We make garden and sports goods and want a trampoline with a safety net enclosure in next spring's range. Families will buy it boxed and put it up themselves on a lawn.

1. Volume is 20,000 a year. The packed kit should cost us no more than €160 ex works.
2. It sells in the 12 ft class, so the frame must measure 3,660 ± 20 mm across the outside; weather covers are made to that size. The whole product must stand inside a 4.2 m circle.
3. No single piece in the kit may be longer than 1.5 m, or parcel carriers refuse it.
4. Two people assemble it with hand tools and no drilling. They also lift it aside to mow, so it should weigh no more than 90 kg.
5. It takes one user of up to 90 kg. A bounce 1 m high at the middle must not reach the ground. The step up to the surround may be 1.0 m at most.
6. A landing of 3,500 N (four times body weight) up to 1 m off the middle must leave nothing bent.
7. The net must stand at least 1.6 m above the bed all round and keep the user off the frame and off whatever suspends the bed. Someone hauling sideways on it with 200 N must do no damage.
8. The way in must be at least 0.9 m high, and 0.5 m wide at the foot. One person must be able to work it from either side.
9. It stays outdoors all year, from -20 to 50 °C, in rain and sun. It will be type-tested to EN 71-14.

Our works has presses, machining, powder coating, injection and blow moulding, tube and wire forming, welding, and a sewing hall with cutting tables 2 m wide. Regular suppliers cover castings, timber, rope, extrusions, foams, zinc coating, glass-fibre goods, springs and standard hardware.

The designer's answer:

**1. How hard a jumper pulls on the edge**

I hang the bed on 60 steel extension springs, one every 6°. Each is 3.2 mm wire, 25 mm outside, with 33 coils, which gives 3.1 N/mm. Fitted at 170 mm from 150 free, each pulls 62 N at rest and keeps the bed flat.

- **3,500 N at the middle:** the bed dishes about 450 mm. Bed and spring form a cone that is 56 mm longer than when flat, so each spring is stretched 76 mm and pulls about 240 N. 60 × 240 × 0.243 ≈ 3,500 N.
- **1 m bounce:** 90 × 9.81 × (1.0 + 0.63) ≈ 1.4 kJ, which the springs store at about 630 mm depth and 400 N each.
- **Hook stress:** hooks as wide as the coil would see 1.12 × 32 × 400 × 10.9 / (π × 3.2³) + 50 ≈ 1,570 MPa in that bounce, against about 1,365 allowed. So the ends are coned down to hooks of 8 mm mean radius: 1.18 × 32 × 400 × 8 / (π × 3.2³) + 50 ≈ 1,220 MPa.

With 48 springs the 3,500 N landing would take about 270 N each, and less would be left for landings off centre.

**2. Bed height: between the ground and the step**

The bed lies at 852 mm. The 1 m bounce leaves about 220 mm under it, and the top of the pad comes to 885 mm, below the 1.0 m step.

**3. A ring that fits a parcel and holds itself shut**

Eight rails would each be 1.41 m long plus 90 mm of fitting, which uses up nearly the whole 1.5 m. Twelve are about 1.03 m with their fitting and take five springs each.

The springs press the ring shut: 60 × 62 / 2π ≈ 590 N in every joint at rest. So the rails plug 90 mm into sockets with no screws. The springs hook into the rail's top, 22 mm above its middle, and try to roll it with 5 × 62 × 0.022 ≈ 7 N·m per rail. Round tube would need a screw at every joint. Square tube cannot turn.

A bent rail will not plug together again, so I size it for more than the brief asks: all 3,500 N spread along the 1.8 m span over one leg. That is 3,500 × 1.8 / 8 ≈ 790 N·m. A 45 × 45 × 1.5 mm tube has about 3.1 cm³ left at a spring hole, so it sees 250 MPa before the twist from its curve. S355 yields at 355 MPa. A landing off centre also bends the ring sideways, because its springs then pull unevenly; that isn't in this sum. A 38 mm tube would see about 370 MPa and yield.

**4. Legs for a lawn**

Four W-shaped legs each carry two joints of the ring. The middle of each leg is raised about 100 mm, so it stands on its two bends and the frame on eight points. Each leg is two identical uprights and a centre, for the parcel limit. The tubes butt over crimped-in spigots, with one screw each.

Each upright plugs into a stub under the ring. If only weight held it there, a frame taken by its ring would drop its legs, so a tapping screw goes through each stub. Two pilot holes in every upright let the same piece serve left and right.

A landing 1 m off centre puts 875 + 3,500 × 1.0 / (2 × 1.56) ≈ 2.0 kN on the nearest leg, or 2.2 kN with its share of the weight. Each upright's load acts 233 mm outside its ground point: 1.1 kN × 0.233 m ≈ 260 N·m. That gives about 165 MPa at the centre's screw hole. Someone hauling on the net puts more into the upright, about 190 MPa, and the cheaper DX51D guarantees no yield strength that high. So legs, upper poles and the spigots in both are S250GD+Z, which guarantees 250 MPa. This tube too is bought already galvanised, with no dipping after bending.

**5. Keeping the jumper off the springs**

A net at the outside of the ring would leave the springs inside the jumping space. I stand its foot on the bed's hem, 1,568 mm from the centre; the springs begin at about 1,620 mm. A 21 mm pad covers springs and rail.

Four poles without a hoop would let the net's top run straight between them, 450 mm into the jumping space. Eight poles cut that to 116 mm but add about 12 kg of tube. A 10 mm glass-fibre hoop of 1,530 mm radius keeps it round on four poles. Bending strains it only 5 / 1,530 = 0.33 %.

**6. Holding a pole that someone hauls on**

A free-standing pole has 0.24 m of base left inside the 4.2 m circle. An outward pull of 200 N at 2.78 m would need about 2.3 kN of ballast. So each pole is clamped to a leg. Two U-bolts do this on a plain upright, so all eight uprights stay the same piece. A moulded wedge holds the pole 20 mm off the upright and 2 mm clear of the pad.

- **Clamp:** an inward pull tips the pole over the wedge's top edge, 79 mm above the lower bolt. 200 × 2.055 / 0.079 ≈ 5.2 kN, or 2.6 kN per arm. Nuts tightened 5 N·m over their running torque give about 3.1 kN.
- **Lower pole:** 411 N·m on 38 × 1.5 mm tube is about 270 MPa, so it is S355. A 32 mm pole would see about 390 MPa and yield.

**7. A bed wider than the cutting table**

The bed is 3,166 mm across and the table 2 m. Two panels would put a seam under the jumper's feet. A centre panel 1,860 mm wide with two sides puts the seams 930 mm out. Two staggered plies of hem run unbroken across the seam ends.

Each spring hooks into a ring of 5 mm wire, whose ends meet unwelded under its webbing loop. The thicker wire saves 1.2 million welds a year.

**8. A door that shuts twice**

One zip runs up and one along the foot, and the corner folds out like a tent's. Each slider has a pull on both faces. Since the enclosure will be type-tested, five clips across the upright zip back it up.

**Making**

- Rails: S355 square tube, rolled between straight ends, then drilled in a jig so that the holes stay true.
- Tee heads and sockets: sawn square tube, welded to one end of each rail and galvanised after welding.
- Legs and upper poles: mandrel-bent, with straight ends for the joints.
- Lower poles: cut straight, then galvanised.
- Saddles: progressive die. U-bolts, V-rings and D-rings: formed wire, plated.
- Springs: coiled from pre-galvanised wire, with coned ends and a hook on each.
- Caps (PP), wedges (PA6-GF30) and bolt caps (TPE): injection moulded, black for sunlight.
- Bed, net, pad and webbing: cut flat and sewn. Pad foam: die-cut. Pole sleeves: cut from extruded foam tube.
- Bought: hoop rods in 800 mm sections, zips, clips, M8 locknuts, 4.8 mm tapping screws, ground anchors with straps.

**Assembly**

1. Plug three rails together, screw up a leg, plug it in and drive a screw through each stub. Make four such quarters, then join them.
2. Lay in the bed and hook on the springs in opposite pairs.
3. Lay on the pad and buckle its straps round the rail.
4. Lay the net on the bed, feed the hoop through its sleeves and close it.
5. Join each pole with its foam sleeves and cap, then clip the cap to the hoop.
6. Set pole and wedge against the upright. Slide the U-bolts on 1 mm low, push them up, tighten and cap them.
7. Lace the net's foot to the V-rings.
8. Set a ground anchor beside each leg and strap the ring down to it.

**Check against the brief**

- Cost: not costed, so the €160 isn't shown; the packed kit has to be priced, anchors included. Pre-galvanised tube, unwelded rings and four poles serve it.
- Frame 3,660 mm: met. Circle: met, 3.78 m over the pole foam.
- Longest piece: met, 1.35 m (lower pole with spigot); bed, net and pad are longer but fold.
- Hand tools, no drilling: met; every screw hole is pierced.
- Mass: missed, about 96 kg against 90, and the ground anchors with their straps come on top. Some 61 kg is frame, leg and pole tube. Rails with 1.2 mm walls would save under 5 kg, so I keep the stronger ones. Question to the buyer: may it weigh 96 kg?
- Ground clearance and step: met, 220 mm and 885 mm.
- 3,500 N up to 1 m off centre: missed by the springs. I estimate that hooks as wide as the coil, good for about 350 N, would take a set beyond 0.5 to 0.75 m. The 8 mm hooks are good for about 445 N; whether that covers 1 m has to be worked out and tested. Nor is it shown that the frame holds at 1 m: the ring's sideways bending must be calculated first, then tried under load.
- Hard bouncing: a 1 m bounce puts about 1,220 MPa into the hooks, against 1,365 allowed. That limit is for a steady pull, not for repeated bounces. The hooks' life has to be worked out from the wire's fatigue strength and tested; if it falls short, the wire or hooks must change.
- Net height: met, 1.84 m at the notches for the pole caps.
- User kept off frame and springs: to be tested. At rest the net's foot and the pad do it; in a landing the net must stretch as the bed's edge sinks.
- 200 N at the top: to be tested. The upright sees about 190 MPa of the 250 that S250GD+Z guarantees. This steel costs more than DX51D, and its bends must be tried.
- Way in: sizes met, about 1.05 m high and 0.60 m wide at the foot. But the door folds on a slant, so the opening is a triangle that closes to a point at the top, and climbing through it is to be tested. So is working it from inside, because the clips sit outside and are reached through the opened zip.
- Weather and EN 71-14: to be tested.
- Lifting: once the anchor straps are undone, the frame can be taken by its ring. They must go back on after mowing. A leg with its pole, about 10 kg, then hangs on two stub screws.
- Wind: missed until the anchors are sized. The ring must be tied down, so the kit holds four ground anchors with straps. The wind's pull on them has to be worked out, and their hold in a lawn tested.

**Springs, ring, anchors, cost and weight still open**

The model that follows has no anchors or straps yet. Their size, the kit's cost, a trial of the leg and pole bends, the springs' life, and springs and ring proven 1 m off the middle each hold up release; the weight waits for the buyer.

design.py (build123d, millimetres) builds the pieces and their assembly, and ends with product, the parts list, where each made piece names the folder of its shop programs. Its other words: bodies: what moves as one, the first standing still; joins: how the copies of a body hold; joints: a tree, each at 0 in the pose drawn; after: joints that move first; holds_by: the pair that keeps a setting, or hand, or load; springs: their two ends; cables: drawn only; order: each copy with the way it comes from, and how far; show: about six seconds of the product at work; flexes: a piece that bends as the hinge; carries: the load of its use; yearly: how many are made in a year; spec: the ratings, loads, sizes and flows of such a product. Part 1 of 2:

FILE: design.py
from math import asin, cos, degrees, radians, sin, tan

from build123d import *

# A course is a list of straight lengths and of bends (degrees to the left, centre-line radius).

# Ring
TUBE = 45  # rails and legs
WALL, THIN_WALL = 1.5, 1.2
RING_OUTSIDE = 3660
RAILS, RAIL_Z = 12, 830
RAIL_CORNER = 3
TEE, TEE_WALL, TEE_CORNER = 50, 2, 3  # square tube for tee heads and rail sockets; 0.8 of play stays after zinc
FITTING_LENGTH, RAIL_PLUG, STRAIGHT = 130, 90, 70  # the ring runs straight to each side of a fitting's middle
SOCKET, STUB_LENGTH, STUB_HOLE = 49, 80, 5.5  # the hole stays clear of its screw after zinc
STUB_PLAY = (SOCKET - TUBE) / 2 - WALL  # the stubs stand this far out, so that the uprights touch them at the screws
RAIL_ARC, BUTT_AT = 360 / RAILS, RAIL_PLUG - FITTING_LENGTH / 2
RING_R = (RING_OUTSIDE - TUBE) / 2 - STRAIGHT * tan(radians(RAIL_ARC / 4))
RAIL_BEND = RING_R - STRAIGHT / tan(radians(RAIL_ARC / 2))
RAIL = [STRAIGHT - BUTT_AT, (RAIL_ARC, RAIL_BEND), STRAIGHT + BUTT_AT]

# Legs
LEGS = 4  # evenly spaced, each under two rails
THIGH, SPLAY, RISE, LEG_BEND = 385, 24, 9, 100
CENTRE_HALF, CENTRE_BEND = 325, 150
PLUG, SPIGOT_IN = 80, 60
PILOT, SCREW_HOLE = 3.8, 5  # for ISO 7049 ST4.8 screws
LEG_TOP = RAIL_Z - TUBE / 2 - TEE_WALL
LEG_HALF, LEG_Y = RING_R * sin(radians(RAIL_ARC)), RING_R * cos(radians(RAIL_ARC))
PLUG_PLAY = WALL - THIN_WALL
SHIN = (LEG_TOP - TUBE / 2 - LEG_BEND - THIGH) / cos(radians(SPLAY))
SOLE = (LEG_HALF - LEG_BEND * (1 + sin(radians(RISE))) - SHIN * sin(radians(SPLAY))) / cos(radians(RISE))
CENTRE_ARM = CENTRE_HALF - (CENTRE_BEND + PLUG_PLAY) * tan(radians(RISE))
UPRIGHT = [THIGH, (SPLAY, LEG_BEND), SHIN, (90 - SPLAY + RISE, LEG_BEND), SOLE - CENTRE_HALF]
CENTRE = [CENTRE_ARM, (-2 * RISE, CENTRE_BEND), CENTRE_ARM]

# Pole clamps
POLE, WEDGE_GAP, WEDGE_LENGTH, WEDGE_WIDTH = 38, 20, 130, 32
WEDGE_WALL, WEDGE_RIB, WEDGE_CELLS, WEDGE_EAR, WEDGE_REACH, DRAFT = 3, 2, 6, 8, 13, 1
BOLT_WIRE, BOLT_THREAD, THREAD_LENGTH = 7.14, 8, 30  # M8 rolled on 9/32 in wire; ISO 7040 nuts, 5 Nm over their running torque, pull 3.1 kN each
BOLT_INSIDE, BOLT_PROUD, LOWER_BOLT = TUBE + 1, 20, 51  # the inside width lies between the threads' crests, which pass the upright
BOLT_DROP = 1  # the U-bolts go on this much low, so that their threads pass under the wedge's ears, and are then pushed up
SADDLE_T, SADDLE_WIDTH, SADDLE_LENGTH, SADDLE_HOLE, SADDLE_CORNER = 3, 29, 76, 9, 4
SADDLE_HEIGHT, SADDLE_NECK = 25, 15  # a channel whose flanges cradle the upright
TIP_BORE, TIP_DEPTH, TIP_WALL, TIP_LEAD = 7.6, 10, 1.5, 0.5  # soft caps that stretch over the M8 ends
POLE_R = RING_R + TUBE / 2 + WEDGE_GAP + POLE / 2
POLE_FOOT = LEG_TOP - STUB_LENGTH - WEDGE_LENGTH
BOLT_R, CROWN_R = (BOLT_INSIDE + BOLT_THREAD) / 2, (POLE + BOLT_WIRE) / 2
BOLT_HEIGHTS = POLE_FOOT + LOWER_BOLT, POLE_FOOT + WEDGE_LENGTH - WEDGE_WALL - WEDGE_EAR - BOLT_WIRE / 2
NUT_R = RING_R - TUBE / 2 - SADDLE_NECK
FLARE = degrees(asin((BOLT_R - CROWN_R) / (POLE_R - RING_R)))  # the bolt lies round the pole like a belt, and flares to clear the upright
BOLT_ARM = [RING_R - NUT_R + BOLT_PROUD, (FLARE, BOLT_R), (POLE_R - RING_R) * cos(radians(FLARE))]
U_BOLT = [*BOLT_ARM, (180 - 2 * FLARE, CROWN_R), *BOLT_ARM[::-1]]

# Poles and hoop
HOOP_R, HOOP_Z, SEAM_Z = 1530, 2780, 1870
ROD, ROD_SECTIONS, FERRULE, FERRULE_WALL, FERRULE_LENGTH = 10, 6, 13, 1.2, 80
BUTTON, BUTTON_HOLE, BUTTON_AT, BUTTON_PROUD, CONNECTOR_INSET = 4, 4.5, 20, 8, 0.25
LEAN, POLE_BEND = 30, 150  # steep enough to reach from outside the pad in to the hoop
FOAM = 62
FOAM_PLAY, FOAM_HOLE = 1, 12  # the sleeves slide on and stand on the pad's rim; the hole clears the pole screw's head
CAP, CAP_TOP, CAP_SOCKET, CAP_DRAFT = 86, 28, 22, 2
SLOT_SEAT, SLOT_MOUTH, SLOT_NECK = 11.5, 26, 16
CAP_WALL, CAP_RIBS, CAP_RIB, CAP_GRIP = 2.5, 4, 1.2, 0.2
LUG, LUG_WIDTH, LUG_HOLE, LUG_AT, LUG_PLAY = 0.8, 4, 6, 10, 0.5  # two lugs in the cap's socket snap into a cross hole in the pole
LUG_LAND, LUG_LEAD, SHUT_OFF = 0.5, 30, 3
FINGER, FINGER_T, FINGER_LEAN, FINGER_PLAY, FINGER_SLIT = 12, 2.2, 40, 0.5, 1.2  # two fingers lock the hoop in the slot
LUG_Z = ((LUG_HOLE / 2) ** 2 - (LUG_WIDTH / 2) ** 2) ** 0.5 - LUG_PLAY - LUG_AT
ROD_SEAT, FOAM_WALL = CAP_WALL + ROD / 2, (FOAM - POLE - FOAM_PLAY) / 2
SLANT = (POLE_R - PLUG_PLAY - HOOP_R) / sin(radians(LEAN))
KNEE = POLE_BEND * tan(radians(LEAN / 2))
LOWER = [SEAM_Z - POLE_FOOT]
UPPER = [HOOP_Z - SLANT * cos(radians(LEAN)) - KNEE - SEAM_Z, (LEAN, POLE_BEND), SLANT - KNEE - ROD_SEAT]
UPPER_FOAM = [*UPPER[:2], UPPER[2] - CAP_SOCKET]

# Springs and bed
SPRINGS, SPRING_D, SPRING_WIRE, SPRING_COILS = 60, 25, 3.2, 33
SPRING_HOOK = 8  # mean radius of the hooks, to which the coil's ends are coned down; the springs are drawn as plain tubes
SPRING_FREE, SPRING_FITTED = 150, 170  # 3.1 N/mm, so each pulls 62 N at rest
SINK = 150  # stretches each spring to 240 N, about as a 3500 N landing does
HOOK_HOLE, HOOK_EDGE = 8, 7.5  # in the rail's top, near its inner edge, so that a tilting coil clears it
V_WIRE, V_SIDE, V_BEND, BUTT = 5, 27, 7.5, 0.1  # stout, as its ends meet unwelded under the webbing
CLOTH, WEBBING = 0.5, 1
BED_PANEL, BED_TAPE = 1860, 75  # the cutting table is 2 m wide, so the bed has two taped seams, clear of the landing spot
HEMS, HEM_WIDTH, HEM_STAGGER, LOOP_WIDTH, LOOP_LEG = 12, 50, 12, 25, 50
SPRING_PITCH = 360 / SPRINGS
HOOK_R = RING_OUTSIDE / 2 - TUBE + HOOK_EDGE
BED_Z = RAIL_Z + (TUBE - WALL) / 2
BAR_R = HOOK_R - SPRING_FITTED + (SPRING_WIRE + V_WIRE) / 2 - V_SIDE * cos(radians(30)) - 2 * V_BEND
BED_R, HEM_T, LOOP_R = BAR_R - V_WIRE, (V_WIRE - CLOTH) / 2, (V_WIRE + CLOTH) / 2
V_RING = [V_SIDE / 2, *[(120, V_BEND), V_SIDE] * 2, (120, V_BEND), V_SIDE / 2 - BUTT]
LOOP = [LOOP_LEG, (180, LOOP_R), LOOP_LEG]

# Pad: it laps the bed's edge, and covers V-rings, springs and rail; the allowances inside its edge seams are left out
PAD_IN, PAD_OUT, SKIRT_DEPTH = 1574, 1838, 150
PAD_FOAMS, PAD_LAYER = 12, 10  # 20 of foam in two die-cut layers
PAD_TAPE, STRAP_AT = 30, 4
STRAP_WIDTH, STRAP_SEWN, STRAP_TAIL, STRAP_BEND, STRAP_SLOPE = 20, 40, 25, 5, 45
D_WIRE, D_BAR, D_SIDE, D_HEEL, D_BOW = 4, 24, 8, 6, 8  # for 20 mm webbing; its ends meet unwelded
TAB_LEG, TAB_SLOPE, TAB_GAP = 24, 45, 0.1
PAD_Z, PAD_T = BED_Z + SPRING_D / 2, 2 * (CLOTH + PAD_LAYER)
FOAM_Z = PAD_Z + PAD_T
LOWER_FOAM = [SEAM_Z - FOAM_Z]
D_DEPTH = D_HEEL + D_SIDE + D_BOW
D_RING = [D_BAR / 2, (90, D_HEEL), D_SIDE, (90, D_BOW), D_BAR + 2 * (D_HEEL - D_BOW), (90, D_BOW), D_SIDE, (90, D_HEEL), D_BAR / 2 - BUTT]
EYE_R, EYE_Z, WRAP_R, RAIL_FLAT = D_WIRE + CLOTH / 2, D_WIRE + CLOTH, RAIL_CORNER + CLOTH / 2, TUBE / 2 - RAIL_CORNER
TAB_RAMP = (2 * EYE_R * cos(radians(TAB_SLOPE)) - CLOTH - TAB_GAP) / sin(radians(TAB_SLOPE))
TAB_TAIL = TAB_LEG - 2 * EYE_R * sin(radians(TAB_SLOPE)) - TAB_RAMP * cos(radians(TAB_SLOPE))
TAB = [TAB_LEG, (180 + TAB_SLOPE, EYE_R), TAB_RAMP, (-TAB_SLOPE, EYE_R), TAB_TAIL]
BUCKLE_UP = PAD_Z - EYE_Z - RAIL_Z
PINCH_R, PINCH_UP, PINCH_TILT = (D_WIRE + CLOTH) / 2, BUCKLE_UP - D_WIRE / 2 - CLOTH, degrees(asin(CLOTH / D_DEPTH))
OVER_R = PINCH_R + CLOTH + TAB_GAP
BUCKLE_IN = RAIL_FLAT + (WRAP_R - OVER_R) / cos(radians(STRAP_SLOPE)) + (PINCH_UP + RAIL_FLAT) * tan(radians(STRAP_SLOPE))
STRAP_RISE = (BUCKLE_IN - RAIL_FLAT) * sin(radians(STRAP_SLOPE)) + (PINCH_UP + RAIL_FLAT) * cos(radians(STRAP_SLOPE))
STRAP = [STRAP_SEWN, (-90, STRAP_BEND), BUCKLE_UP + EYE_R - STRAP_BEND + RAIL_FLAT, (-90, WRAP_R), 2 * RAIL_FLAT, (STRAP_SLOPE - 90, WRAP_R), STRAP_RISE,
         (-STRAP_SLOPE, OVER_R), 2 * PINCH_R, (-90, PINCH_R), OVER_R - PINCH_R, (-180, PINCH_R), (90 + STRAP_SLOPE, PINCH_R), STRAP_TAIL]

# Net: its foot stands on the bed's hem, inside the V-rings. Heights run up its slope, angles from a panel's left edge
TAPER, SLEEVE, SLEEVE_GAP = 1.5, 24, 1.8
SLEEVE_OPENING = 3  # to each side of the hoop's two connectors
NOTCH, TAPE_WIDTH, NET_STRAP, SLEEVE_LAP, DOOR_BINDING = 90, 50, 50, 8, 25
LACE_HOLE, LACE_AT = 8, 14  # one hot-cut hole over each V-ring
DOOR_AT, DOOR_ARC, DOOR_HEIGHT = 40, 24, 1150
DOOR_LAP, PARK_ARC, PARK_HEIGHT = 12, 1.5, 80  # the door is a flap of its own, lapped and sewn along a fold short of the zips' ends
CORNER_ARC, CORNER_HEIGHT, FOLDED = 5, 765, 135
ZIP, ZIP_T, ZIP_FREE, ZIP_GAP, ZIP_STOP, ZIP_END = 20, 2, 8, 2, 5, 70  # each tape of a no. 10 zip; its teeth are left off
SLIDER, SLIDER_LENGTH, SLIDER_CHANNEL, SLIDER_PLATE, PULL, PULL_LENGTH = 14, 24, 5, 1.5, 10, 60
CLIPS, CLIP_FIRST, CLIP_PITCH, CLIP_LENGTH, CLIP_SHANK, CLIP_EYE = 5, 25, 185, 40, 10, 12
CLIP_AT, CLIP_LIFT = 10, 1.3  # the clips bridge the zip, clear of its slider
PANEL_ARC, DOOR_SILL = 360 / LEGS, NET_STRAP + ZIP_FREE
LONG_SLEEVE, SHORT_SLEEVE = PANEL_ARC - 2 * SLEEVE_GAP, PANEL_ARC / 2 - SLEEVE_GAP - SLEEVE_OPENING
SLEEVE_Z, NET_Z = HOOP_Z + FERRULE / 2 - SLEEVE / 2 + WEBBING, BED_Z + V_WIRE
NET_R = HOOP_R - SLEEVE / 2 / cos(radians(TAPER)) + (SLEEVE_Z - NET_Z) * tan(radians(TAPER))
NET_HEIGHT = SLEEVE_Z - NET_Z + SLEEVE_LAP


def course(moves):
    """A centre line in the XY plane, from the origin along X."""
    with BuildLine() as line:
        at, way = Vector(), Vector(1, 0)
        for move in moves:
            edge = JernArc(at, way, move[1], move[0]) if isinstance(move, tuple) else Line(at, at + way * move)
            at, way = edge @ 1, edge % 1
    return line.wire()


def end_of(moves):
    line = course(moves)
    return Plane(line @ 1, x_dir=line % 1, z_dir=(0, 0, 1)).location


def tube(moves, d, wall=None):
    line = course(moves)
    with BuildPart() as part:
        with BuildSketch(Plane.YZ):
            Circle(d / 2)
            if wall:
                Circle(d / 2 - wall, mode=Mode.SUBTRACT)
        sweep(path=line)
    return part.part


def square_tube(moves, size, wall, corner):
    line = course(moves)
    with BuildPart() as part:
        with BuildSketch(Plane.YZ):
            RectangleRounded(size, size, corner)
            RectangleRounded(size - 2 * wall, size - 2 * wall, corner - wall, mode=Mode.SUBTRACT)
        sweep(path=line)
    return part.part


def strip(moves, width, thickness):
    line = course(moves)
    with BuildPart() as part:
        with BuildSketch(Plane.YZ):
            Rectangle(thickness, width)
        sweep(path=line)
    return part.part


def tape(width, length, thickness):
    with BuildPart() as part:
        Box(width, length, thickness, align=(Align.CENTER, Align.MIN, Align.MIN))
    return part.part


def curved_tube(radius, arc, d, wall=None):
    with BuildPart() as part:
        with BuildSketch(Plane.XZ), Locations((radius, 0)):
            Circle(d / 2)
            if wall:
                Circle(d / 2 - wall, mode=Mode.SUBTRACT)
        revolve(axis=Axis.Z, revolution_arc=arc)
    return part.part


def sector(inside, outside, height, arc):
    with BuildPart() as part:
        with BuildSketch(Plane.XZ), Locations((inside, 0)):
            Rectangle(outside - inside, height, align=Align.MIN)
        revolve(axis=Axis.Z, revolution_arc=arc)
    return part.part


def on_net(angle, height, out=0):
    """A place on the net's outer face: X to the right, Y up the slope, Z outward."""
    return Rot(0, 0, angle) * Pos(NET_R, 0, 0) * Rot(0, -TAPER, 0) * Plane.YZ.location * Pos(0, height, out)


def net_patch(start, end, low, high, inner, outer):
    with BuildPart() as part:
        with BuildSketch(Plane(on_net(start, low, inner) * Rot(0, -90, 0))):
            Rectangle(outer - inner, high - low, align=Align.MIN)
        revolve(axis=Axis.Z, revolution_arc=end - start)
    return part.part


def arc_of(length, radius=NET_R):
    return degrees(length / radius)


def crease(arc, height):
    """A fold of the door, from its upright edge down to its sill: X along it, Z toward the free corner."""
    top, foot = on_net(DOOR_AT, DOOR_SILL + height, CLOTH).position, on_net(DOOR_AT + arc, DOOR_SILL, CLOTH).position
    return Plane(top, x_dir=foot - top, z_dir=(foot - top).cross(Plane(on_net(DOOR_AT + arc / 2, 0)).z_dir))


CORNER_WIDTH = 2 * (NET_R + CLOTH) * sin(radians(CORNER_ARC / 2))
DOOR_FOLD, CORNER_FOLD = crease(DOOR_ARC - PARK_ARC, DOOR_HEIGHT - PARK_HEIGHT), crease(CORNER_ARC, CORNER_HEIGHT)
CORNER_SHUT = on_net(DOOR_AT, DOOR_SILL, CLOTH) * Rot(0, CORNER_ARC / 2, 0)
RAIL_START = Pos(RING_R, BUTT_AT) * Rot(0, 0, 90)
HOOK_HOLES = [RAIL_START.inverse() * Rot(0, 0, SPRING_PITCH * (i + 0.5)) * Pos(HOOK_R, 0, TUBE / 2) for i in range(SPRINGS // RAILS)]
LACE_HOLES = [on_net(SPRING_PITCH * (i + 0.5), LACE_AT, WEBBING) for i in range(SPRINGS // LEGS)]


def screw_place(at, d):
    """On the left side of a tube that lies along X, with Z pointing out of it."""
    return Pos(at, d / 2, 0) * Rot(-90, 0, 0)


def make_rail():
    with BuildPart() as rail:
        add(square_tube(RAIL, TUBE, WALL, RAIL_CORNER))
        with Locations(HOOK_HOLES):
            Hole(HOOK_HOLE / 2, 3 * WALL)
    return rail.part


def make_tee_head():
    return square_tube([FITTING_LENGTH], TEE, TEE_WALL, TEE_CORNER)


def make_tee_stub():
    with BuildPart() as stub:
        add(tube([STUB_LENGTH], SOCKET, WALL))
        with Locations(Rot(-90, 0, 0) * screw_place(STUB_LENGTH / 2, SOCKET)):
            Hole(STUB_HOLE / 2, 3 * WALL)
    return stub.part


def spigot(bore):
    with BuildPart() as part:
        add(tube([SPIGOT_IN + PLUG], bore, WALL))
        with Locations(screw_place(SPIGOT_IN + PLUG / 2, bore)):
            Hole(PILOT / 2, 3 * WALL)
    return part.part


def make_leg_spigot():
    return spigot(TUBE - 2 * WALL)


def make_pole_spigot():
    return spigot(POLE - 2 * WALL)


def make_leg_upright():
    with BuildPart() as upright:
        add(tube(UPRIGHT, TUBE, WALL))
        with Locations([Rot(turn, 0, 0) * screw_place(STUB_LENGTH / 2, TUBE) for turn in (RAIL_ARC - 90, 90 - RAIL_ARC)]):  # one for each side of a leg
            Hole(PILOT / 2, 3 * WALL)
    return upright.part


def make_leg_centre():
    with BuildPart() as centre:
        add(tube(CENTRE, TUBE, THIN_WALL))
        with Locations(screw_place(PLUG / 2, TUBE), end_of(CENTRE) * screw_place(-PLUG / 2, TUBE)):
            Hole(SCREW_HOLE / 2, 3 * WALL)
    return centre.part


def make_lower_pole():
    return tube(LOWER, POLE, WALL)


def make_upper_pole():
    with BuildPart() as pole:
        add(tube(UPPER, POLE, THIN_WALL))
        with Locations(Rot(180, 0, 0) * screw_place(PLUG / 2, POLE)):
            Hole(SCREW_HOLE / 2, 3 * WALL)
        with Locations(end_of(UPPER) * Pos(-LUG_AT, 0)):
            Hole(LUG_HOLE / 2)
    return pole.part


def make_lower_sleeve():
    return tube(LOWER_FOAM, FOAM, FOAM_WALL)


def make_upper_sleeve():
    with BuildPart() as sleeve:
        add(tube(UPPER_FOAM, FOAM, FOAM_WALL))
        with Locations(Rot(180, 0, 0) * screw_place(PLUG / 2, FOAM)):
            Hole(FOAM_HOLE / 2, FOAM / 2)
    return sleeve.part


def make_wedge():
    cell = (WEDGE_LENGTH - 2 * WEDGE_WALL + WEDGE_RIB) / WEDGE_CELLS
    with BuildPart() as wedge:
        with BuildSketch():
            RectangleRounded(WEDGE_LENGTH, WEDGE_WIDTH, WEDGE_WALL)
        extrude(amount=WEDGE_GAP, both=True, taper=DRAFT)
        for side, d in ((-1, TUBE), (1, POLE)):
            with BuildSketch(Plane.XY.offset(side * WEDGE_WALL / 2)), GridLocations(cell, 0, WEDGE_CELLS, 1):
                RectangleRounded(cell - WEDGE_RIB, WEDGE_WIDTH - 2 * WEDGE_WALL, WEDGE_WALL / 2)
            extrude(amount=side * WEDGE_GAP, taper=-DRAFT, mode=Mode.SUBTRACT)
            fillet(wedge.edges().filter_by_position(Axis.Z, side * WEDGE_WALL / 2 - 0.01, side * WEDGE_WALL / 2 + 0.01), WEDGE_WALL / 4)
            with Locations((0, 0, side * (WEDGE_GAP + d) / 2)):
                Cylinder(d / 2, 2 * WEDGE_LENGTH, rotation=(0, 90, 0), mode=Mode.SUBTRACT)
        with GridLocations(WEDGE_LENGTH - 2 * WEDGE_WALL - WEDGE_EAR, WEDGE_WIDTH + WEDGE_REACH - 1, 2, 2):  # ears that lie on the upper U-bolt
            Box(WEDGE_EAR, WEDGE_REACH + 1, WEDGE_WALL)
    return wedge.part


def make_u_bolt():
    with BuildPart() as bolt:
        add(tube(U_BOLT, BOLT_WIRE))
        with BuildSketch(Plane.YZ), Locations((0, 0), (2 * BOLT_R, 0)):
            Circle(BOLT_THREAD / 2)
        extrude(amount=THREAD_LENGTH)
    return bolt.part

def make_saddle():
    with BuildPart() as saddle:
        with BuildSketch(Plane.YZ), Locations((0, SADDLE_HEIGHT)):
            RectangleRounded(SADDLE_WIDTH, 2 * SADDLE_HEIGHT, 2 * SADDLE_T)
            RectangleRounded(SADDLE_WIDTH - 2 * SADDLE_T, 2 * (SADDLE_HEIGHT - SADDLE_T), SADDLE_T, mode=Mode.SUBTRACT)
        extrude(amount=SADDLE_LENGTH / 2, both=True)
        with BuildSketch(Plane.XZ):
            RectangleRounded(SADDLE_LENGTH, 2 * SADDLE_HEIGHT, SADDLE_CORNER)
            with Locations((0, SADDLE_NECK + TUBE / 2)):
                Circle(TUBE / 2, mode=Mode.SUBTRACT)
        extrude(amount=SADDLE_WIDTH, both=True, mode=Mode.INTERSECT)
        with GridLocations(2 * BOLT_R, 0, 2, 1):
            Hole(SADDLE_HOLE / 2)
    return saddle.part


def make_bolt_cap():
    with BuildPart() as cap:
        with BuildSketch():
            Circle(TIP_BORE / 2 + TIP_WALL + 0.2)
        extrude(amount=TIP_DEPTH + TIP_WALL, taper=DRAFT)
        fillet(cap.edges().sort_by(Axis.Z)[-1], TIP_WALL)
        Cylinder(TIP_BORE / 2, TIP_DEPTH, align=(Align.CENTER, Align.CENTER, Align.MIN), mode=Mode.SUBTRACT)
        chamfer(cap.faces().sort_by(Axis.Z)[0].inner_wires()[0].edges(), TIP_LEAD)
    return cap.part


def cap_body(inset):
    """The cap as a solid with its slot along Y, smaller all over by inset."""
    seat, mouth = SLOT_SEAT / 2 + inset, SLOT_MOUTH / 2 + inset
    lean = tan(radians(CAP_DRAFT))
    half = [(seat, CAP_WALL - inset), (seat + SLOT_NECK * lean, SLOT_NECK - 2 - inset / 2), (mouth - SLOT_NECK * lean, SLOT_NECK + 2 - inset / 2), (mouth, CAP_TOP + 1)]
    with BuildPart() as body:
        with BuildSketch(Plane.XY.offset(-CAP_SOCKET)):
            Circle(CAP / 2 - inset)
        extrude(amount=CAP_SOCKET + CAP_TOP - inset, taper=CAP_DRAFT)
        fillet(body.edges().sort_by(Axis.Z)[-1], 1.5 * CAP_WALL - inset)
        with BuildSketch(Plane.XZ):
            Polygon(*half, *[(-x, z) for x, z in reversed(half)], align=None)
        extrude(amount=CAP, both=True, mode=Mode.SUBTRACT)
    return body.part

def finger_outline():
    """A finger hangs from the cap's roof and points at the rod's axis. Its corners, from the tip up its face and down its back."""
    lean, reach, roof = radians(FINGER_LEAN), ROD / 2 + FINGER_PLAY, CAP_TOP - CAP_WALL
    face, back = [(reach * sin(lean) + side * cos(lean), ROD_SEAT + reach * cos(lean) - side * sin(lean)) for side in (-FINGER_T / 2, FINGER_T / 2)]
    return [face, (face[0] + (CAP_TOP - face[1]) * tan(lean), CAP_TOP), (POLE / 2, CAP_TOP), (POLE / 2, roof), (back[0] + (roof - back[1]) * tan(lean), roof), back]


def cap_window():
    """The opening under the fingers and the slits beside them, which the mould's core forms."""
    tip, root = finger_outline()[:2]
    with BuildPart() as window:
        with BuildSketch(Plane.XY.offset(CAP_TOP)):
            Rectangle(2 * root[0], FINGER + 2 * FINGER_SLIT)
        extrude(amount=-CAP_TOP - 1, taper=-SHUT_OFF)
        with BuildSketch(Plane.XZ):
            Polygon(tip, root, (-root[0], root[1]), (-tip[0], tip[1]), align=None)
        extrude(amount=FINGER, both=True, mode=Mode.SUBTRACT)
    return window.part


def lug_windows():
    """The openings over the lugs, through which the mould's cavity forms their catching faces."""
    with BuildPart() as windows:
        with BuildSketch(Plane.XY.offset(LUG_Z)), GridLocations(0, POLE + 2, 1, 2):
            Rectangle(LUG_WIDTH + 1, LUG_WIDTH + 1)
        extrude(amount=CAP_WALL + 1 - LUG_Z, taper=-SHUT_OFF)
    return windows.part


def make_pole_cap():
    bore, slope = POLE / 2 + 0.2, tan(radians(0.75 * DRAFT))
    with BuildPart() as ribs:  # crush ribs that take up the pole's play
        with BuildSketch(Plane.XY.offset(4 - CAP_SOCKET)), PolarLocations(bore, CAP_RIBS, 180 / CAP_RIBS):
            Rectangle(2, CAP_RIB)
        extrude(amount=CAP_SOCKET + CAP_TOP, taper=-0.75 * DRAFT)
        Hole((POLE - CAP_GRIP) / 2, 2 * CAP)
    with BuildPart() as hollow:
        add(cap_body(CAP_WALL))
        with BuildSketch(Plane.XZ):  # socket for the pole
            Polygon((bore + CAP_SOCKET * slope, -CAP_SOCKET), (bore + 2, -CAP_SOCKET), (bore + 2 + (CAP_SOCKET + CAP_TOP) * slope, CAP_TOP), (bore - CAP_TOP * slope, CAP_TOP), align=None)
        revolve(axis=Axis.Z, mode=Mode.SUBTRACT)
        add(ribs.part, mode=Mode.SUBTRACT)
    with BuildPart() as cap:
        add(cap_body(0))
        add([hollow.part, cap_window(), lug_windows()], mode=Mode.SUBTRACT)
        with BuildSketch(Plane.XZ):  # the rod, or a thumb, spreads the fingers from above with about 40 N; a pull on the rod only presses them endwise
            Polygon(*reversed(finger_outline()), align=None)
            mirror(about=Plane.YZ)
        extrude(amount=FINGER / 2, both=True)
        with BuildSketch(Plane.YZ):  # lugs, each with a lead-in below it
            tip, root = POLE / 2 - LUG, bore + 1
            Polygon((tip, LUG_Z), (tip, LUG_Z - LUG_LAND), (root, LUG_Z - LUG_LAND - (root - tip) / tan(radians(LUG_LEAD))), (root, LUG_Z), align=None)
            mirror(about=Plane.YZ)
        extrude(amount=LUG_WIDTH / 2, both=True)
    return cap.part


def make_hoop_rod():
    """Six corded glass-fibre sections with steel ferrules and sprung end buttons, bowed to a half circle."""
    ferrule, button = arc_of(FERRULE_LENGTH, HOOP_R), arc_of(BUTTON_AT, HOOP_R)
    sleeve = curved_tube(HOOP_R, ferrule, FERRULE)
    with BuildPart() as rod:
        add(curved_tube(HOOP_R, 180, ROD))
        with Locations([Rot(0, 0, 180 / ROD_SECTIONS * i - ferrule / 2) for i in range(1, ROD_SECTIONS)]):
            add(sleeve)
        with Locations([Rot(0, 0, a) * Pos(HOOP_R, 0, -BUTTON_PROUD / 2) for a in (button, 180 - button)]):
            Cylinder(BUTTON / 2, BUTTON_PROUD)
    return rod.part


def make_hoop_connector():
    with BuildPart() as connector:
        add(tube([FERRULE_LENGTH], FERRULE, FERRULE_WALL))
        with Locations([screw_place(FERRULE_LENGTH / 2 + side * BUTTON_AT, FERRULE) for side in (-1, 1)]):
            Hole(BUTTON_HOLE / 2, FERRULE / 2)
    return connector.part


def make_spring():
    with BuildPart() as spring:
        with BuildSketch():
            Circle(SPRING_D / 2)
            Circle(SPRING_D / 2 - SPRING_WIRE, mode=Mode.SUBTRACT)
        extrude(amount=SPRING_FITTED)
    return spring.part


def make_v_ring():
    return tube(V_RING, V_WIRE)


def make_ring_loop():
    return strip(LOOP, LOOP_WIDTH, CLOTH)


def bed_strip(radius, middle, width):
    with BuildPart() as part:
        with BuildSketch():
            Circle(radius)
            with Locations((0, middle)):
                Rectangle(3 * radius, width, mode=Mode.INTERSECT)
        extrude(amount=CLOTH)
    return part.part


def make_bed_centre():
    return bed_strip(BED_R, 0, BED_PANEL)


def make_bed_side():
    return bed_strip(BED_R, BED_PANEL, BED_PANEL)


def make_bed_seam():
    return bed_strip(BED_R - HEM_WIDTH, BED_PANEL / 2, BED_TAPE)


def make_bed_hem():
    return sector(BED_R - HEM_WIDTH, BED_R, HEM_T, 360 / HEMS)


def make_pad_cover():
    return sector(PAD_IN, PAD_OUT, CLOTH, PANEL_ARC)


def make_pad_seam():
    return tape(PAD_TAPE, PAD_OUT - PAD_IN - CLOTH, CLOTH)


def make_pad_foam():
    return sector(PAD_IN, PAD_OUT, PAD_LAYER, 360 / PAD_FOAMS)


def make_pad_skirt():
    return sector(PAD_OUT, PAD_OUT + CLOTH, SKIRT_DEPTH, PANEL_ARC)


def make_pad_binding():
    return sector(PAD_IN - CLOTH, PAD_IN, PAD_T, PANEL_ARC)


def make_pad_strap():
    """Round the rail, through both D-rings and back between them, where its own pull pinches the tail."""
    return strip(STRAP, STRAP_WIDTH, CLOTH)


def make_tab():
    return strip(TAB, STRAP_WIDTH, CLOTH)


def make_d_ring():
    return tube(D_RING, D_WIRE)


def make_net_panel():
    with BuildPart() as panel:
        add(net_patch(0, PANEL_ARC, 0, NET_HEIGHT, -CLOTH, 0))
        for edge in (0, PANEL_ARC):  # notches for the pole caps
            add(net_patch(edge - SLEEVE_GAP, edge + SLEEVE_GAP, NET_HEIGHT - NOTCH, NET_HEIGHT + 1, -2 * CLOTH, CLOTH), mode=Mode.SUBTRACT)
        with Locations(LACE_HOLES):
            Hole(LACE_HOLE / 2, 4 * WEBBING)
    return panel.part


def zip_track(before, after, short, inner, outer):
    """The L along the door's edges, reaching so far to each side of them and ending so far short of the zips' ends."""
    with BuildPart() as track:
        add(net_patch(DOOR_AT - arc_of(before), DOOR_AT + DOOR_ARC - arc_of(short), DOOR_SILL - before, DOOR_SILL + DOOR_HEIGHT - short, inner, outer))
        add(net_patch(DOOR_AT + arc_of(after), PANEL_ARC, DOOR_SILL + after, NET_HEIGHT, inner - 1, outer + 1), mode=Mode.SUBTRACT)
    return track.part


def doorway(short):
    """What lies between the door's edges, up to so far short of its fold."""
    with BuildPart() as opening:
        add(net_patch(DOOR_AT, DOOR_AT + DOOR_ARC, DOOR_SILL, DOOR_SILL + DOOR_HEIGHT, -ZIP_T, 2 * ZIP_T))
        split(bisect_by=DOOR_FOLD.offset(short))
    return opening.part


def make_door_panel():
    with BuildPart() as panel:
        add(make_net_panel())
        add([doorway(DOOR_LAP), zip_track(ZIP_FREE, ZIP_FREE, ZIP_STOP, -2 * CLOTH, CLOTH)], mode=Mode.SUBTRACT)
        end = DOOR_AT + DOOR_ARC - arc_of(ZIP_STOP)  # the cut enters the doorway by a slit, which strap and zip close again
        add(net_patch(end - arc_of(ZIP_GAP), end, -1, DOOR_SILL, -2 * CLOTH, CLOTH), mode=Mode.SUBTRACT)
    return panel.part


def make_door_binding():
    return tape(DOOR_BINDING, ZIP_FREE + DOOR_HEIGHT, WEBBING)


def door_patch(arc, height, inner, outer, inset=0):
    with BuildPart() as patch:
        add(net_patch(DOOR_AT + arc_of(inset), DOOR_AT + arc, DOOR_SILL + inset, DOOR_SILL + height, inner, outer))
        split(bisect_by=DOOR_FOLD)
        split(bisect_by=CORNER_FOLD, keep=Keep.BOTTOM)
    return patch.part


def make_door_flap():
    return door_patch(DOOR_ARC + 1, DOOR_HEIGHT + 1, 0, CLOTH, ZIP_FREE)


def make_door_corner():
    with BuildPart() as corner:
        with BuildSketch():
            Polygon((0, 0), (CORNER_WIDTH, 0), (0, CORNER_HEIGHT), align=None)
            with Locations((ZIP_FREE, ZIP_FREE)):
                Rectangle(CORNER_WIDTH, CORNER_HEIGHT, align=Align.MIN, mode=Mode.INTERSECT)
        extrude(amount=-CLOTH)
    return corner.part


def make_net_zip():
    """The tapes that stay on the net; beyond the door's fold both are there, and the open sliders stand between them."""
    with BuildPart() as zips:
        add(zip_track(ZIP, ZIP, 0, 0, ZIP_T))
        add(zip_track(ZIP_GAP, ZIP_GAP, ZIP_STOP, -ZIP_T, 2 * ZIP_T), mode=Mode.SUBTRACT)
        add(doorway(0), mode=Mode.SUBTRACT)
    return zips.part


def make_upright_zip():
    return door_patch(arc_of(ZIP), DOOR_HEIGHT + 1, CLOTH, CLOTH + ZIP_T)


def make_sill_zip():
    return door_patch(DOOR_ARC + 1, ZIP, CLOTH, CLOTH + ZIP_T)


def make_corner_zip():
    with BuildPart() as zips:
        with BuildSketch():
            Polygon((0, 0), (CORNER_WIDTH - ZIP / 2, 0), (0, CORNER_HEIGHT - ZIP_END), align=None)
            with Locations((ZIP, ZIP)):
                Rectangle(CORNER_WIDTH, CORNER_HEIGHT, align=Align.MIN, mode=Mode.SUBTRACT)
        extrude(amount=ZIP_T)
    return zips.part


def make_slider():
    """A double-pull slider: a plate and a pull on each face of the net."""
    with BuildPart() as slider:
        with BuildSketch():
            RectangleRounded(SLIDER, SLIDER_LENGTH, ZIP_T)
        extrude(amount=SLIDER_CHANNEL / 2 + SLIDER_PLATE)
        with GridLocations(SLIDER + ZIP_GAP, 0, 2, 1):  # a channel for each tape
            Box(SLIDER, SLIDER_LENGTH, SLIDER_CHANNEL, mode=Mode.SUBTRACT)
        with BuildSketch(Plane.XY.offset(SLIDER_CHANNEL / 2 + SLIDER_PLATE)), Locations((0, -PULL_LENGTH / 2)):
            SlotOverall(PULL_LENGTH, PULL, rotation=90)
            with Locations((0, -PULL_LENGTH / 4)):
                SlotOverall(PULL_LENGTH / 3, PULL / 2, rotation=90, mode=Mode.SUBTRACT)
        extrude(amount=SLIDER_PLATE)
        mirror(about=Plane.XY)
    return slider.part


def make_clip():
    """A snap hook for 20 mm webbing; its sprung gate is left undrawn."""
    with BuildPart() as clip:
        with BuildSketch(), Locations((CLIP_EYE / 2, 0)):
            RectangleRounded(CLIP_EYE + D_WIRE, D_BAR + 2 * D_WIRE, D_WIRE)
            Rectangle(CLIP_EYE - D_WIRE, D_BAR, mode=Mode.SUBTRACT)
        extrude(amount=D_WIRE / 2, both=True)
        with Locations(Pos(CLIP_EYE, 0, D_WIRE - 0.5) * Rot(90, 0, 0)):
            add(strip([CLIP_LENGTH - CLIP_EYE, (-110, D_WIRE + 0.5)], CLIP_SHANK, D_WIRE), mode=Mode.ADD)
    return clip.part


def make_seam_tape():
    return tape(TAPE_WIDTH, NET_HEIGHT - NOTCH - NET_STRAP, CLOTH)


def make_net_strap():
    with BuildPart() as strap:
        add(net_patch(0, PANEL_ARC, 0, NET_STRAP, -CLOTH - WEBBING, -CLOTH))
        with Locations(LACE_HOLES):
            Hole(LACE_HOLE / 2, 4 * WEBBING)
    return strap.part


def make_top_sleeve():
    return curved_tube(HOOP_R, LONG_SLEEVE, SLEEVE, WEBBING)


def make_short_sleeve():
    return curved_tube(HOOP_R, SHORT_SLEEVE, SLEEVE, WEBBING)


def make_screw():  # ISO 7049 ST4.8 x 16
    with BuildPart() as screw:
        with BuildSketch(Plane.XZ):
            Polygon((0, -16), (0.5, -16), (2.4, -12.2), (2.4, 0), (4.55, 0), (4.55, 2.3), (3, 4), (0, 4), align=None)
        revolve(axis=Axis.Z)
    return screw.part


def make_locknut():  # ISO 7040 M8
    with BuildPart() as nut:
        with BuildSketch():
            RegularPolygon(6.5, 6, major_radius=False)
        extrude(amount=6.8)
        Cylinder(6, 9.2, align=(Align.CENTER, Align.CENTER, Align.MIN))
        Hole(BOLT_THREAD / 2)
    return nut.part


def around(count, first=0):
    return [Rot(0, 0, first + 360 / count * i) for i in range(count)]


# Places of the copies; the front leg is centred on -Y.
FIRST_RAIL = -90 - RAIL_ARC
FIRST_PANEL = -90 + RAIL_ARC - PANEL_ARC
UP, DOWN = Rot(0, -90, 0) * Rot(90, 0, 0), Rot(0, 90, 0)
RAIL_PLACES = [at * Pos(0, 0, RAIL_Z) for at in around(RAILS, FIRST_RAIL)]
IN_FITTING = Pos(RING_R, -FITTING_LENGTH / 2, (TEE - TUBE) / 2 - TEE_WALL) * Rot(0, 0, 90)
TEES = [at for i, at in enumerate(RAIL_PLACES) if i % 3 != 1]
STUBS = [at * Pos(RING_R + STUB_PLAY, 0, LEG_TOP - RAIL_Z) * DOWN for at in TEES]
UPRIGHTS = [at * Pos(0, -LEG_Y) * turn * Pos(-LEG_HALF, 0, LEG_TOP) * DOWN * Rot(90, 0, 0) for at in around(LEGS) for turn in around(2)]
LEG_JOINTS = [at * end_of(UPRIGHT) * Pos(0, -PLUG_PLAY) for at in UPRIGHTS]
POLES = around(LEGS, FIRST_PANEL + PANEL_ARC)
UPPER_POLES = [at * Pos(POLE_R - PLUG_PLAY, 0, SEAM_Z) * UP for at in POLES]
CLAMPS = [at * Pos(NUT_R, 0, z) for at in POLES for z in BOLT_HEIGHTS]
NUTS = [at * Pos(0, y) * Rot(0, -90, 0) for at in CLAMPS for y in (-BOLT_R, BOLT_R)]
SPOKES = [at * Pos(0, 0, BED_Z) for at in around(SPRINGS, FIRST_RAIL + SPRING_PITCH / 2)]
STRAPS = [at * RAIL_START * end_of([RAIL[0], (STRAP_AT, RAIL_BEND)]) * Rot(0, 0, -90) * Pos(0, 0, BUCKLE_UP) for at in TEES]
BUCKLES = [at * Pos(-BUCKLE_IN - D_DEPTH, 0) for at in STRAPS]
QUARTERS = around(LEGS, FIRST_PANEL)
PAD_QUARTERS = around(LEGS, FIRST_PANEL + RAIL_ARC / 2)  # the covers' seams and the joints of both foam layers miss each other and the ring's fittings
FOAM_LAYERS = [at * Pos(0, 0, PAD_Z + CLOTH + PAD_LAYER * i) for i in (0, 1) for at in around(PAD_FOAMS, FIRST_PANEL + RAIL_ARC * (1 + 2 * i) / 4)]
PANELS = [at * Pos(0, 0, NET_Z) for at in QUARTERS]
HOOP_HALVES = [at * Pos(0, 0, HOOP_Z) for at in around(2, FIRST_PANEL + PANEL_ARC / 2)]
FOLD_BACK = CORNER_FOLD.location * Rot(-FOLDED, 0, 0) * CORNER_FOLD.location.inverse()
CORNER = PANELS[0] * FOLD_BACK * CORNER_SHUT
CLIP_ROWS = [CLIP_FIRST + CLIP_PITCH * i for i in range(CLIPS)]
RING_EYES = [PANELS[0] * on_net(DOOR_AT - arc_of(CLIP_LENGTH + D_DEPTH - CLIP_AT), DOOR_SILL + v, EYE_Z) for v in CLIP_ROWS]
CLIP_SEATS = [CORNER * Pos(0, v, ZIP_T) for v in CLIP_ROWS[:-1]] + [PANELS[0] * on_net(DOOR_AT, DOOR_SILL + CLIP_ROWS[-1], CLOTH + ZIP_T)]
CLIP_EYES = [at * Pos(CLIP_AT, 0, EYE_Z) * Rot(0, 0, 180) for at in CLIP_SEATS]
SLIDER_HEIGHT, SLIDER_ARC = CORNER_HEIGHT + PULL_LENGTH, CORNER_ARC + arc_of(SLIDER_LENGTH)

SLIDERS = [PANELS[0] * on_net(DOOR_AT, DOOR_SILL + SLIDER_HEIGHT, CLOTH) * Pos(-ZIP_GAP / 2, 0),
           PANELS[0] * on_net(DOOR_AT + SLIDER_ARC, DOOR_SILL - ZIP_GAP / 2, CLOTH) * Rot(0, 0, 90)]
TAB_ON_EYE = Pos(-TAB_LEG, 0, -EYE_R) * Rot(90, 0, 0)

if __name__ == "__main__":
    rail, tee_head, tee_stub = make_rail(), make_tee_head(), make_tee_stub()
    upright, centre, screw, leg_spigot, pole_spigot = make_leg_upright(), make_leg_centre(), make_screw(), make_leg_spigot(), make_pole_spigot()
    lower_pole, upper_pole, lower_sleeve, upper_sleeve = make_lower_pole(), make_upper_pole(), make_lower_sleeve(), make_upper_sleeve()
    wedge, u_bolt, saddle, locknut, bolt_cap = make_wedge(), make_u_bolt(), make_saddle(), make_locknut(), make_bolt_cap()
    pole_cap, hoop_rod, connector = make_pole_cap(), make_hoop_rod(), make_hoop_connector()
    spring, v_ring, ring_loop, bed_side, bed_seam, bed_hem = make_spring(), make_v_ring(), make_ring_loop(), make_bed_side(), make_bed_seam(), make_bed_hem()
    pad_cover, pad_foam, pad_skirt, pad_binding, pad_strap = make_pad_cover(), make_pad_foam(), make_pad_skirt(), make_pad_binding(), make_pad_strap()
    net_panel, seam_tape, net_strap, top_sleeve, short_sleeve = make_net_panel(), make_seam_tape(), make_net_strap(), make_top_sleeve(), make_short_sleeve()
    pad_seam, tab, d_ring, clip, slider = make_pad_seam(), make_tab(), make_d_ring(), make_clip(), make_slider()
    assembly = Compound(children=[
        *[at * RAIL_START * rail for at in RAIL_PLACES],  # Rail
        *[at * IN_FITTING * tee_head for at in TEES],  # Tee head
        *[at * tee_stub for at in STUBS],  # Tee stub
        *[at * IN_FITTING * tee_head for at in RAIL_PLACES[1::3]],  # Rail socket
        *[at * upright for at in UPRIGHTS],  # Leg upright

        *[at * end_of(UPRIGHT) * Pos(-SPIGOT_IN, 0) * leg_spigot for at in UPRIGHTS],  # Leg spigot
        *[at * centre for at in LEG_JOINTS[::2]],  # Leg centre
        *[at * screw_place(PLUG / 2, TUBE) * screw for at in LEG_JOINTS],  # Screw
        *[at * Rot(180, 0, 0) * screw_place(PLUG / 2, POLE) * screw for at in UPPER_POLES],  # Screw
        *[at * Rot(-90, 0, 0) * screw_place(STUB_LENGTH / 2, SOCKET) * screw for at in STUBS],  # Screw
        *[at * Pos(POLE_R, 0, POLE_FOOT) * UP * lower_pole for at in POLES],  # Lower pole
        *[at * Pos(POLE_R, 0, SEAM_Z - SPIGOT_IN) * UP * Rot(180, 0, 0) * pole_spigot for at in POLES],  # Pole spigot
        *[at * upper_pole for at in UPPER_POLES],  # Upper pole
        *[at * Pos(POLE_R, 0, FOAM_Z) * UP * lower_sleeve for at in POLES],  # Lower sleeve
        *[at * upper_sleeve for at in UPPER_POLES],  # Upper sleeve
        *[at * end_of(UPPER) * Rot(0, 90, 0) * Rot(0, 0, 90) * pole_cap for at in UPPER_POLES],  # Pole cap
        *[at * Pos(POLE_R - (POLE + WEDGE_GAP) / 2, 0, POLE_FOOT + WEDGE_LENGTH / 2) * DOWN * wedge for at in POLES],  # Wedge
        *[at * Pos(-BOLT_PROUD, -BOLT_R) * u_bolt for at in CLAMPS],  # U-bolt
        *[at * Plane.YZ.location * saddle for at in CLAMPS],  # Saddle
        *[at * locknut for at in NUTS],  # Locknut
        *[at * Pos(0, 0, BOLT_PROUD - TIP_DEPTH) * bolt_cap for at in NUTS],  # Bolt cap
        Pos(0, 0, BED_Z + V_WIRE / 2 - CLOTH) * make_bed_centre(),  # Bed centre-1
        *[at * Pos(0, 0, BED_Z + V_WIRE / 2 - CLOTH) * bed_side for at in around(2)],  # Bed side
        *[at * Pos(0, 0, BED_Z + V_WIRE / 2 - 2 * CLOTH) * bed_seam for at in around(2)],  # Bed seam
        *[at * Pos(0, 0, BED_Z - V_WIRE / 2 + HEM_T * (1 - i)) * bed_hem for i in (0, 1) for at in around(HEMS, FIRST_RAIL + HEM_STAGGER * i)],  # Bed hem
        *[at * Pos(BAR_R - LOOP_LEG, 0, -LOOP_R) * Rot(90, 0, 0) * ring_loop for at in SPOKES],  # Ring loop
        *[at * Pos(BAR_R, 0) * Rot(0, 0, -90) * v_ring for at in SPOKES],  # V-ring
        *[at * Pos(HOOK_R, 0) * Rot(0, -90, 0) * spring for at in SPOKES],  # Spring
        *[at * Pos(0, 0, PAD_Z + z) * pad_cover for z in (0, PAD_T - CLOTH) for at in PAD_QUARTERS],  # Pad cover
        *[at * Pos(PAD_IN, 0, PAD_Z + z) * Rot(0, 0, -90) * pad_seam for z in (CLOTH, PAD_T - 2 * CLOTH) for at in PAD_QUARTERS],  # Pad seam
        *[at * pad_foam for at in FOAM_LAYERS],  # Pad foam
        *[at * Pos(0, 0, PAD_Z + PAD_T - SKIRT_DEPTH) * pad_skirt for at in PAD_QUARTERS],  # Pad skirt
        *[at * Pos(0, 0, PAD_Z) * pad_binding for at in PAD_QUARTERS],  # Pad binding
        *[at * Pos(RAIL_FLAT + WRAP_R - STRAP_BEND - STRAP_SEWN, 0, EYE_R) * Rot(90, 0, 0) * pad_strap for at in STRAPS],  # Pad strap
        *[at * Rot(180, 0, 0) * TAB_ON_EYE * tab for at in BUCKLES],  # Tab
        *[at * TAB_ON_EYE * tab for at in RING_EYES + CLIP_EYES],  # Tab
        *[at * Pos(0, 0, side * D_WIRE / 2) * Rot(0, tilt, -90) * d_ring for at in BUCKLES for side, tilt in ((-1, PINCH_TILT), (1, 0))],  # D-ring
        *[at * Pos(0, 0, CLIP_LIFT) * Rot(0, 0, -90) * d_ring for at in RING_EYES],  # D-ring
        *[at * Pos(0, 0, CLIP_LIFT) * clip for at in CLIP_EYES],  # Clip
        PANELS[0] * make_door_panel(),  # Door panel-1
        *[at * net_panel for at in PANELS[1:]],  # Net panel
        *[at * on_net(0, NET_STRAP, -2 * CLOTH) * seam_tape for at in PANELS],  # Seam tape
        *[at * Rot(0, 0, 2 * SPRING_PITCH) * net_strap for at in PANELS],  # Net strap
        *[at * Rot(0, 0, SLEEVE_GAP) * Pos(0, 0, SLEEVE_Z) * top_sleeve for at in QUARTERS[1::2]],  # Top sleeve
        *[at * Rot(0, 0, a) * Pos(0, 0, SLEEVE_Z) * short_sleeve for at in QUARTERS[::2] for a in (SLEEVE_GAP, PANEL_ARC / 2 + SLEEVE_OPENING)],  # Short sleeve
        PANELS[0] * on_net(DOOR_AT - arc_of(ZIP_FREE + DOOR_BINDING / 2), NET_STRAP, -CLOTH - WEBBING) * make_door_binding(),  # Door binding-1
        PANELS[0] * make_door_flap(),  # Door flap-1
        CORNER * make_door_corner(),  # Door corner-1
        PANELS[0] * make_net_zip(),  # Net zip-1
        PANELS[0] * make_upright_zip(),  # Upright zip-1
        PANELS[0] * make_sill_zip(),  # Sill zip-1
        CORNER * make_corner_zip(),  # Corner zip-1
        *[at * slider for at in SLIDERS],  # Slider
        *[at * hoop_rod for at in HOOP_HALVES],  # Hoop rod
        *[at * Pos(HOOP_R - CONNECTOR_INSET, -FERRULE_LENGTH / 2) * Rot(0, 0, 90) * Rot(-90, 0, 0) * connector for at in HOOP_HALVES],  # Hoop connector
    ])


def made(material, finish, *pieces):
    return {name: {"folder": name.lower().replace(" ", "_").replace("-", "_"), "material": material, "finish": finish} for name in pieces}


def names(piece, count, first=1):
    return [f"{piece}-{i}" for i in range(first, first + count)]


def point(radius, angle, z):
    return [radius * cos(radians(angle)), radius * sin(radians(angle)), z]


def outward(angle):
    return point(1, angle, 0)


def heading(place):
    return list(Plane(place).x_dir)


def put(copies, way=None, travel=100, **how):
    return {"put": copies if isinstance(copies, list) else [copies], **({"from": way, "travel": travel} if way else {}), **how}


def group(name, *steps):
    return {"group": name, "steps": steps}


def bed_panel(angle):
    y = BED_R * sin(radians(angle))
    return "Bed centre-1" if abs(y) < BED_PANEL / 2 else "Bed side-1" if y > 0 else "Bed side-2"


ABOVE, BELOW = [0, 0, 1], [0, 0, -1]
joins, order = [], []

# Ring and legs: each rail has a tee or socket MIG-welded to one end, and plugs into the next; the springs hold the ring shut.
# The welds run all round. A screw keeps each upright in its stub; the wind straps go round the ring.
ALONG = [outward(FIRST_RAIL + RAIL_ARC * i + 90) for i in range(RAILS)]
for q in range(LEGS):
    ends, rails = (2 * q, 2 * q + 1), range(3 * q, 3 * q + 3)
    tees = [[f"Tee head-{i + 1}", f"Tee stub-{i + 1}"] for i in ends]
    for i, fittings in zip(rails, (tees[0], [f"Rail socket-{q + 1}"], tees[1])):
        joins += [[a, b, "weld"] for a, b in zip([f"Rail-{i + 1}", *fittings], fittings)]
        order += [group(f"rail {i + 1}", put(f"Rail-{i + 1}"), put(fittings[0], ALONG[i - RAILS // 2]), *[put(stub, BELOW) for stub in fittings[1:]])]
    joins += [[f"Leg spigot-{i + 1}", f"Leg upright-{i + 1}", "crimp"] for i in ends]
    order += [group(f"upright {i + 1}", put(f"Leg upright-{i + 1}"), put(f"Leg spigot-{i + 1}", heading(LEG_JOINTS[i]))) for i in ends]
    order += [group(f"leg {q + 1}", put(f"Leg centre-{q + 1}"),
                    *[put(f"@upright {i + 1}", heading(LEG_JOINTS[i] * Rot(0, 0, 180))) for i in ends],
                    *[put(f"Screw-{i + 1}", heading(LEG_JOINTS[i] * Rot(0, 0, 90)), 30) for i in ends]),
              group(f"quarter {q + 1}", put(f"@rail {rails[0] + 1}"), *[put(f"@rail {i + 1}", ALONG[i]) for i in rails[1:]], put(f"@leg {q + 1}", BELOW),
                    *[put(f"Screw-{3 * LEGS + i + 1}", heading(STUBS[i] * Rot(0, 90, 0)), 30) for i in ends])]
order += [group("rear half", put("@quarter 3"), put("@quarter 4", ALONG[9])), put("@quarter 1"), put("@quarter 2", ALONG[3]), put("@rear half", ALONG[6])]

# Bed: tapes close its seams as far as the hem, which runs on across them. Each loop passes through its V-ring and is bar-tacked to both faces.
SIDES, SEAMS, HEM_PIECES, LOOPS, V_RINGS = names("Bed side", 2), names("Bed seam", 2), names("Bed hem", 2 * HEMS), names("Ring loop", SPRINGS), names("V-ring", SPRINGS)
joins += [[seam, panel, "sew"] for seam, side in zip(SEAMS, SIDES) for panel in ("Bed centre-1", side)]
for i, hem in enumerate(HEM_PIECES[:HEMS]):
    joins += [[hem, panel, "sew"] for panel in sorted({bed_panel(FIRST_RAIL + 360 / HEMS * k) for k in (i, i + 1)})]
    joins += [[hem, HEM_PIECES[HEMS + k % HEMS], "sew"] for k in (i - 1, i)]
for i, loop in enumerate(LOOPS):
    angle = SPRING_PITCH * (i + 0.5)
    joins += [[loop, HEM_PIECES[HEMS + int((angle - HEM_STAGGER) % 360 * HEMS / 360)], "sew"], [loop, bed_panel(FIRST_RAIL + angle), "sew"], [V_RINGS[i], loop, "linked"]]
order += [group("bed", put("Bed centre-1"), put(SEAMS, BELOW), put(SIDES, ABOVE), *[put(HEM_PIECES[k:k + HEMS - 1:2], BELOW) for k in (0, 1, HEMS, HEMS + 1)],
                put(V_RINGS, ABOVE, 20), put(LOOPS, in_place="threaded")),
          put("@bed", ABOVE), put(names("Spring", SPRINGS), ABOVE, 40)]

LININGS, TOPS, FOAMS = names("Pad cover", LEGS), names("Pad cover", LEGS, LEGS + 1), names("Pad foam", 2 * PAD_FOAMS)
BANDS = names("Pad binding", LEGS), names("Pad skirt", LEGS)
PAD_SEAMS = names("Pad seam", 2 * LEGS)
PAD_TABS, PAD_RINGS = names("Tab", len(STRAPS)), names("D-ring", 2 * len(STRAPS))
joins += [[band[q], other, "sew"] for band in BANDS for q in range(LEGS) for other in (LININGS[q], TOPS[q], band[q - 1])]
joins += [[PAD_SEAMS[first + q], covers[k], "sew"] for first, covers in ((0, LININGS), (LEGS, TOPS)) for q in range(LEGS) for k in (q - 1, q)]
for i, foam in enumerate(FOAMS[:PAD_FOAMS]):
    joins += [[foam, LININGS[i * LEGS // PAD_FOAMS], "rests"], *[[FOAMS[PAD_FOAMS + k % PAD_FOAMS], foam, "rests"] for k in (i - 1, i)]]
for i, strap in enumerate(names("Pad strap", len(STRAPS))):
    lining = LININGS[i // 2]
    joins += [[strap, lining, "sew"], [PAD_TABS[i], lining, "sew"], [strap, f"Rail-{3 * (i // 2) + 2 * (i % 2) + 1}", "tie"]]
    joins += [[ring, PAD_TABS[i], "linked"] for ring in PAD_RINGS[2 * i:2 * i + 2]]
order += [group("pad", *[put(copy, ABOVE) for copy in LININGS + PAD_SEAMS[:LEGS] + BANDS[0] + BANDS[1] + FOAMS + PAD_SEAMS[LEGS:] + TOPS],
                put(PAD_RINGS[1::2], BELOW), put(PAD_RINGS[::2], BELOW), put(PAD_TABS, in_place="threaded")),
          put("@pad", ABOVE, 200), put(names("Pad strap", len(STRAPS)), in_place="threaded")]
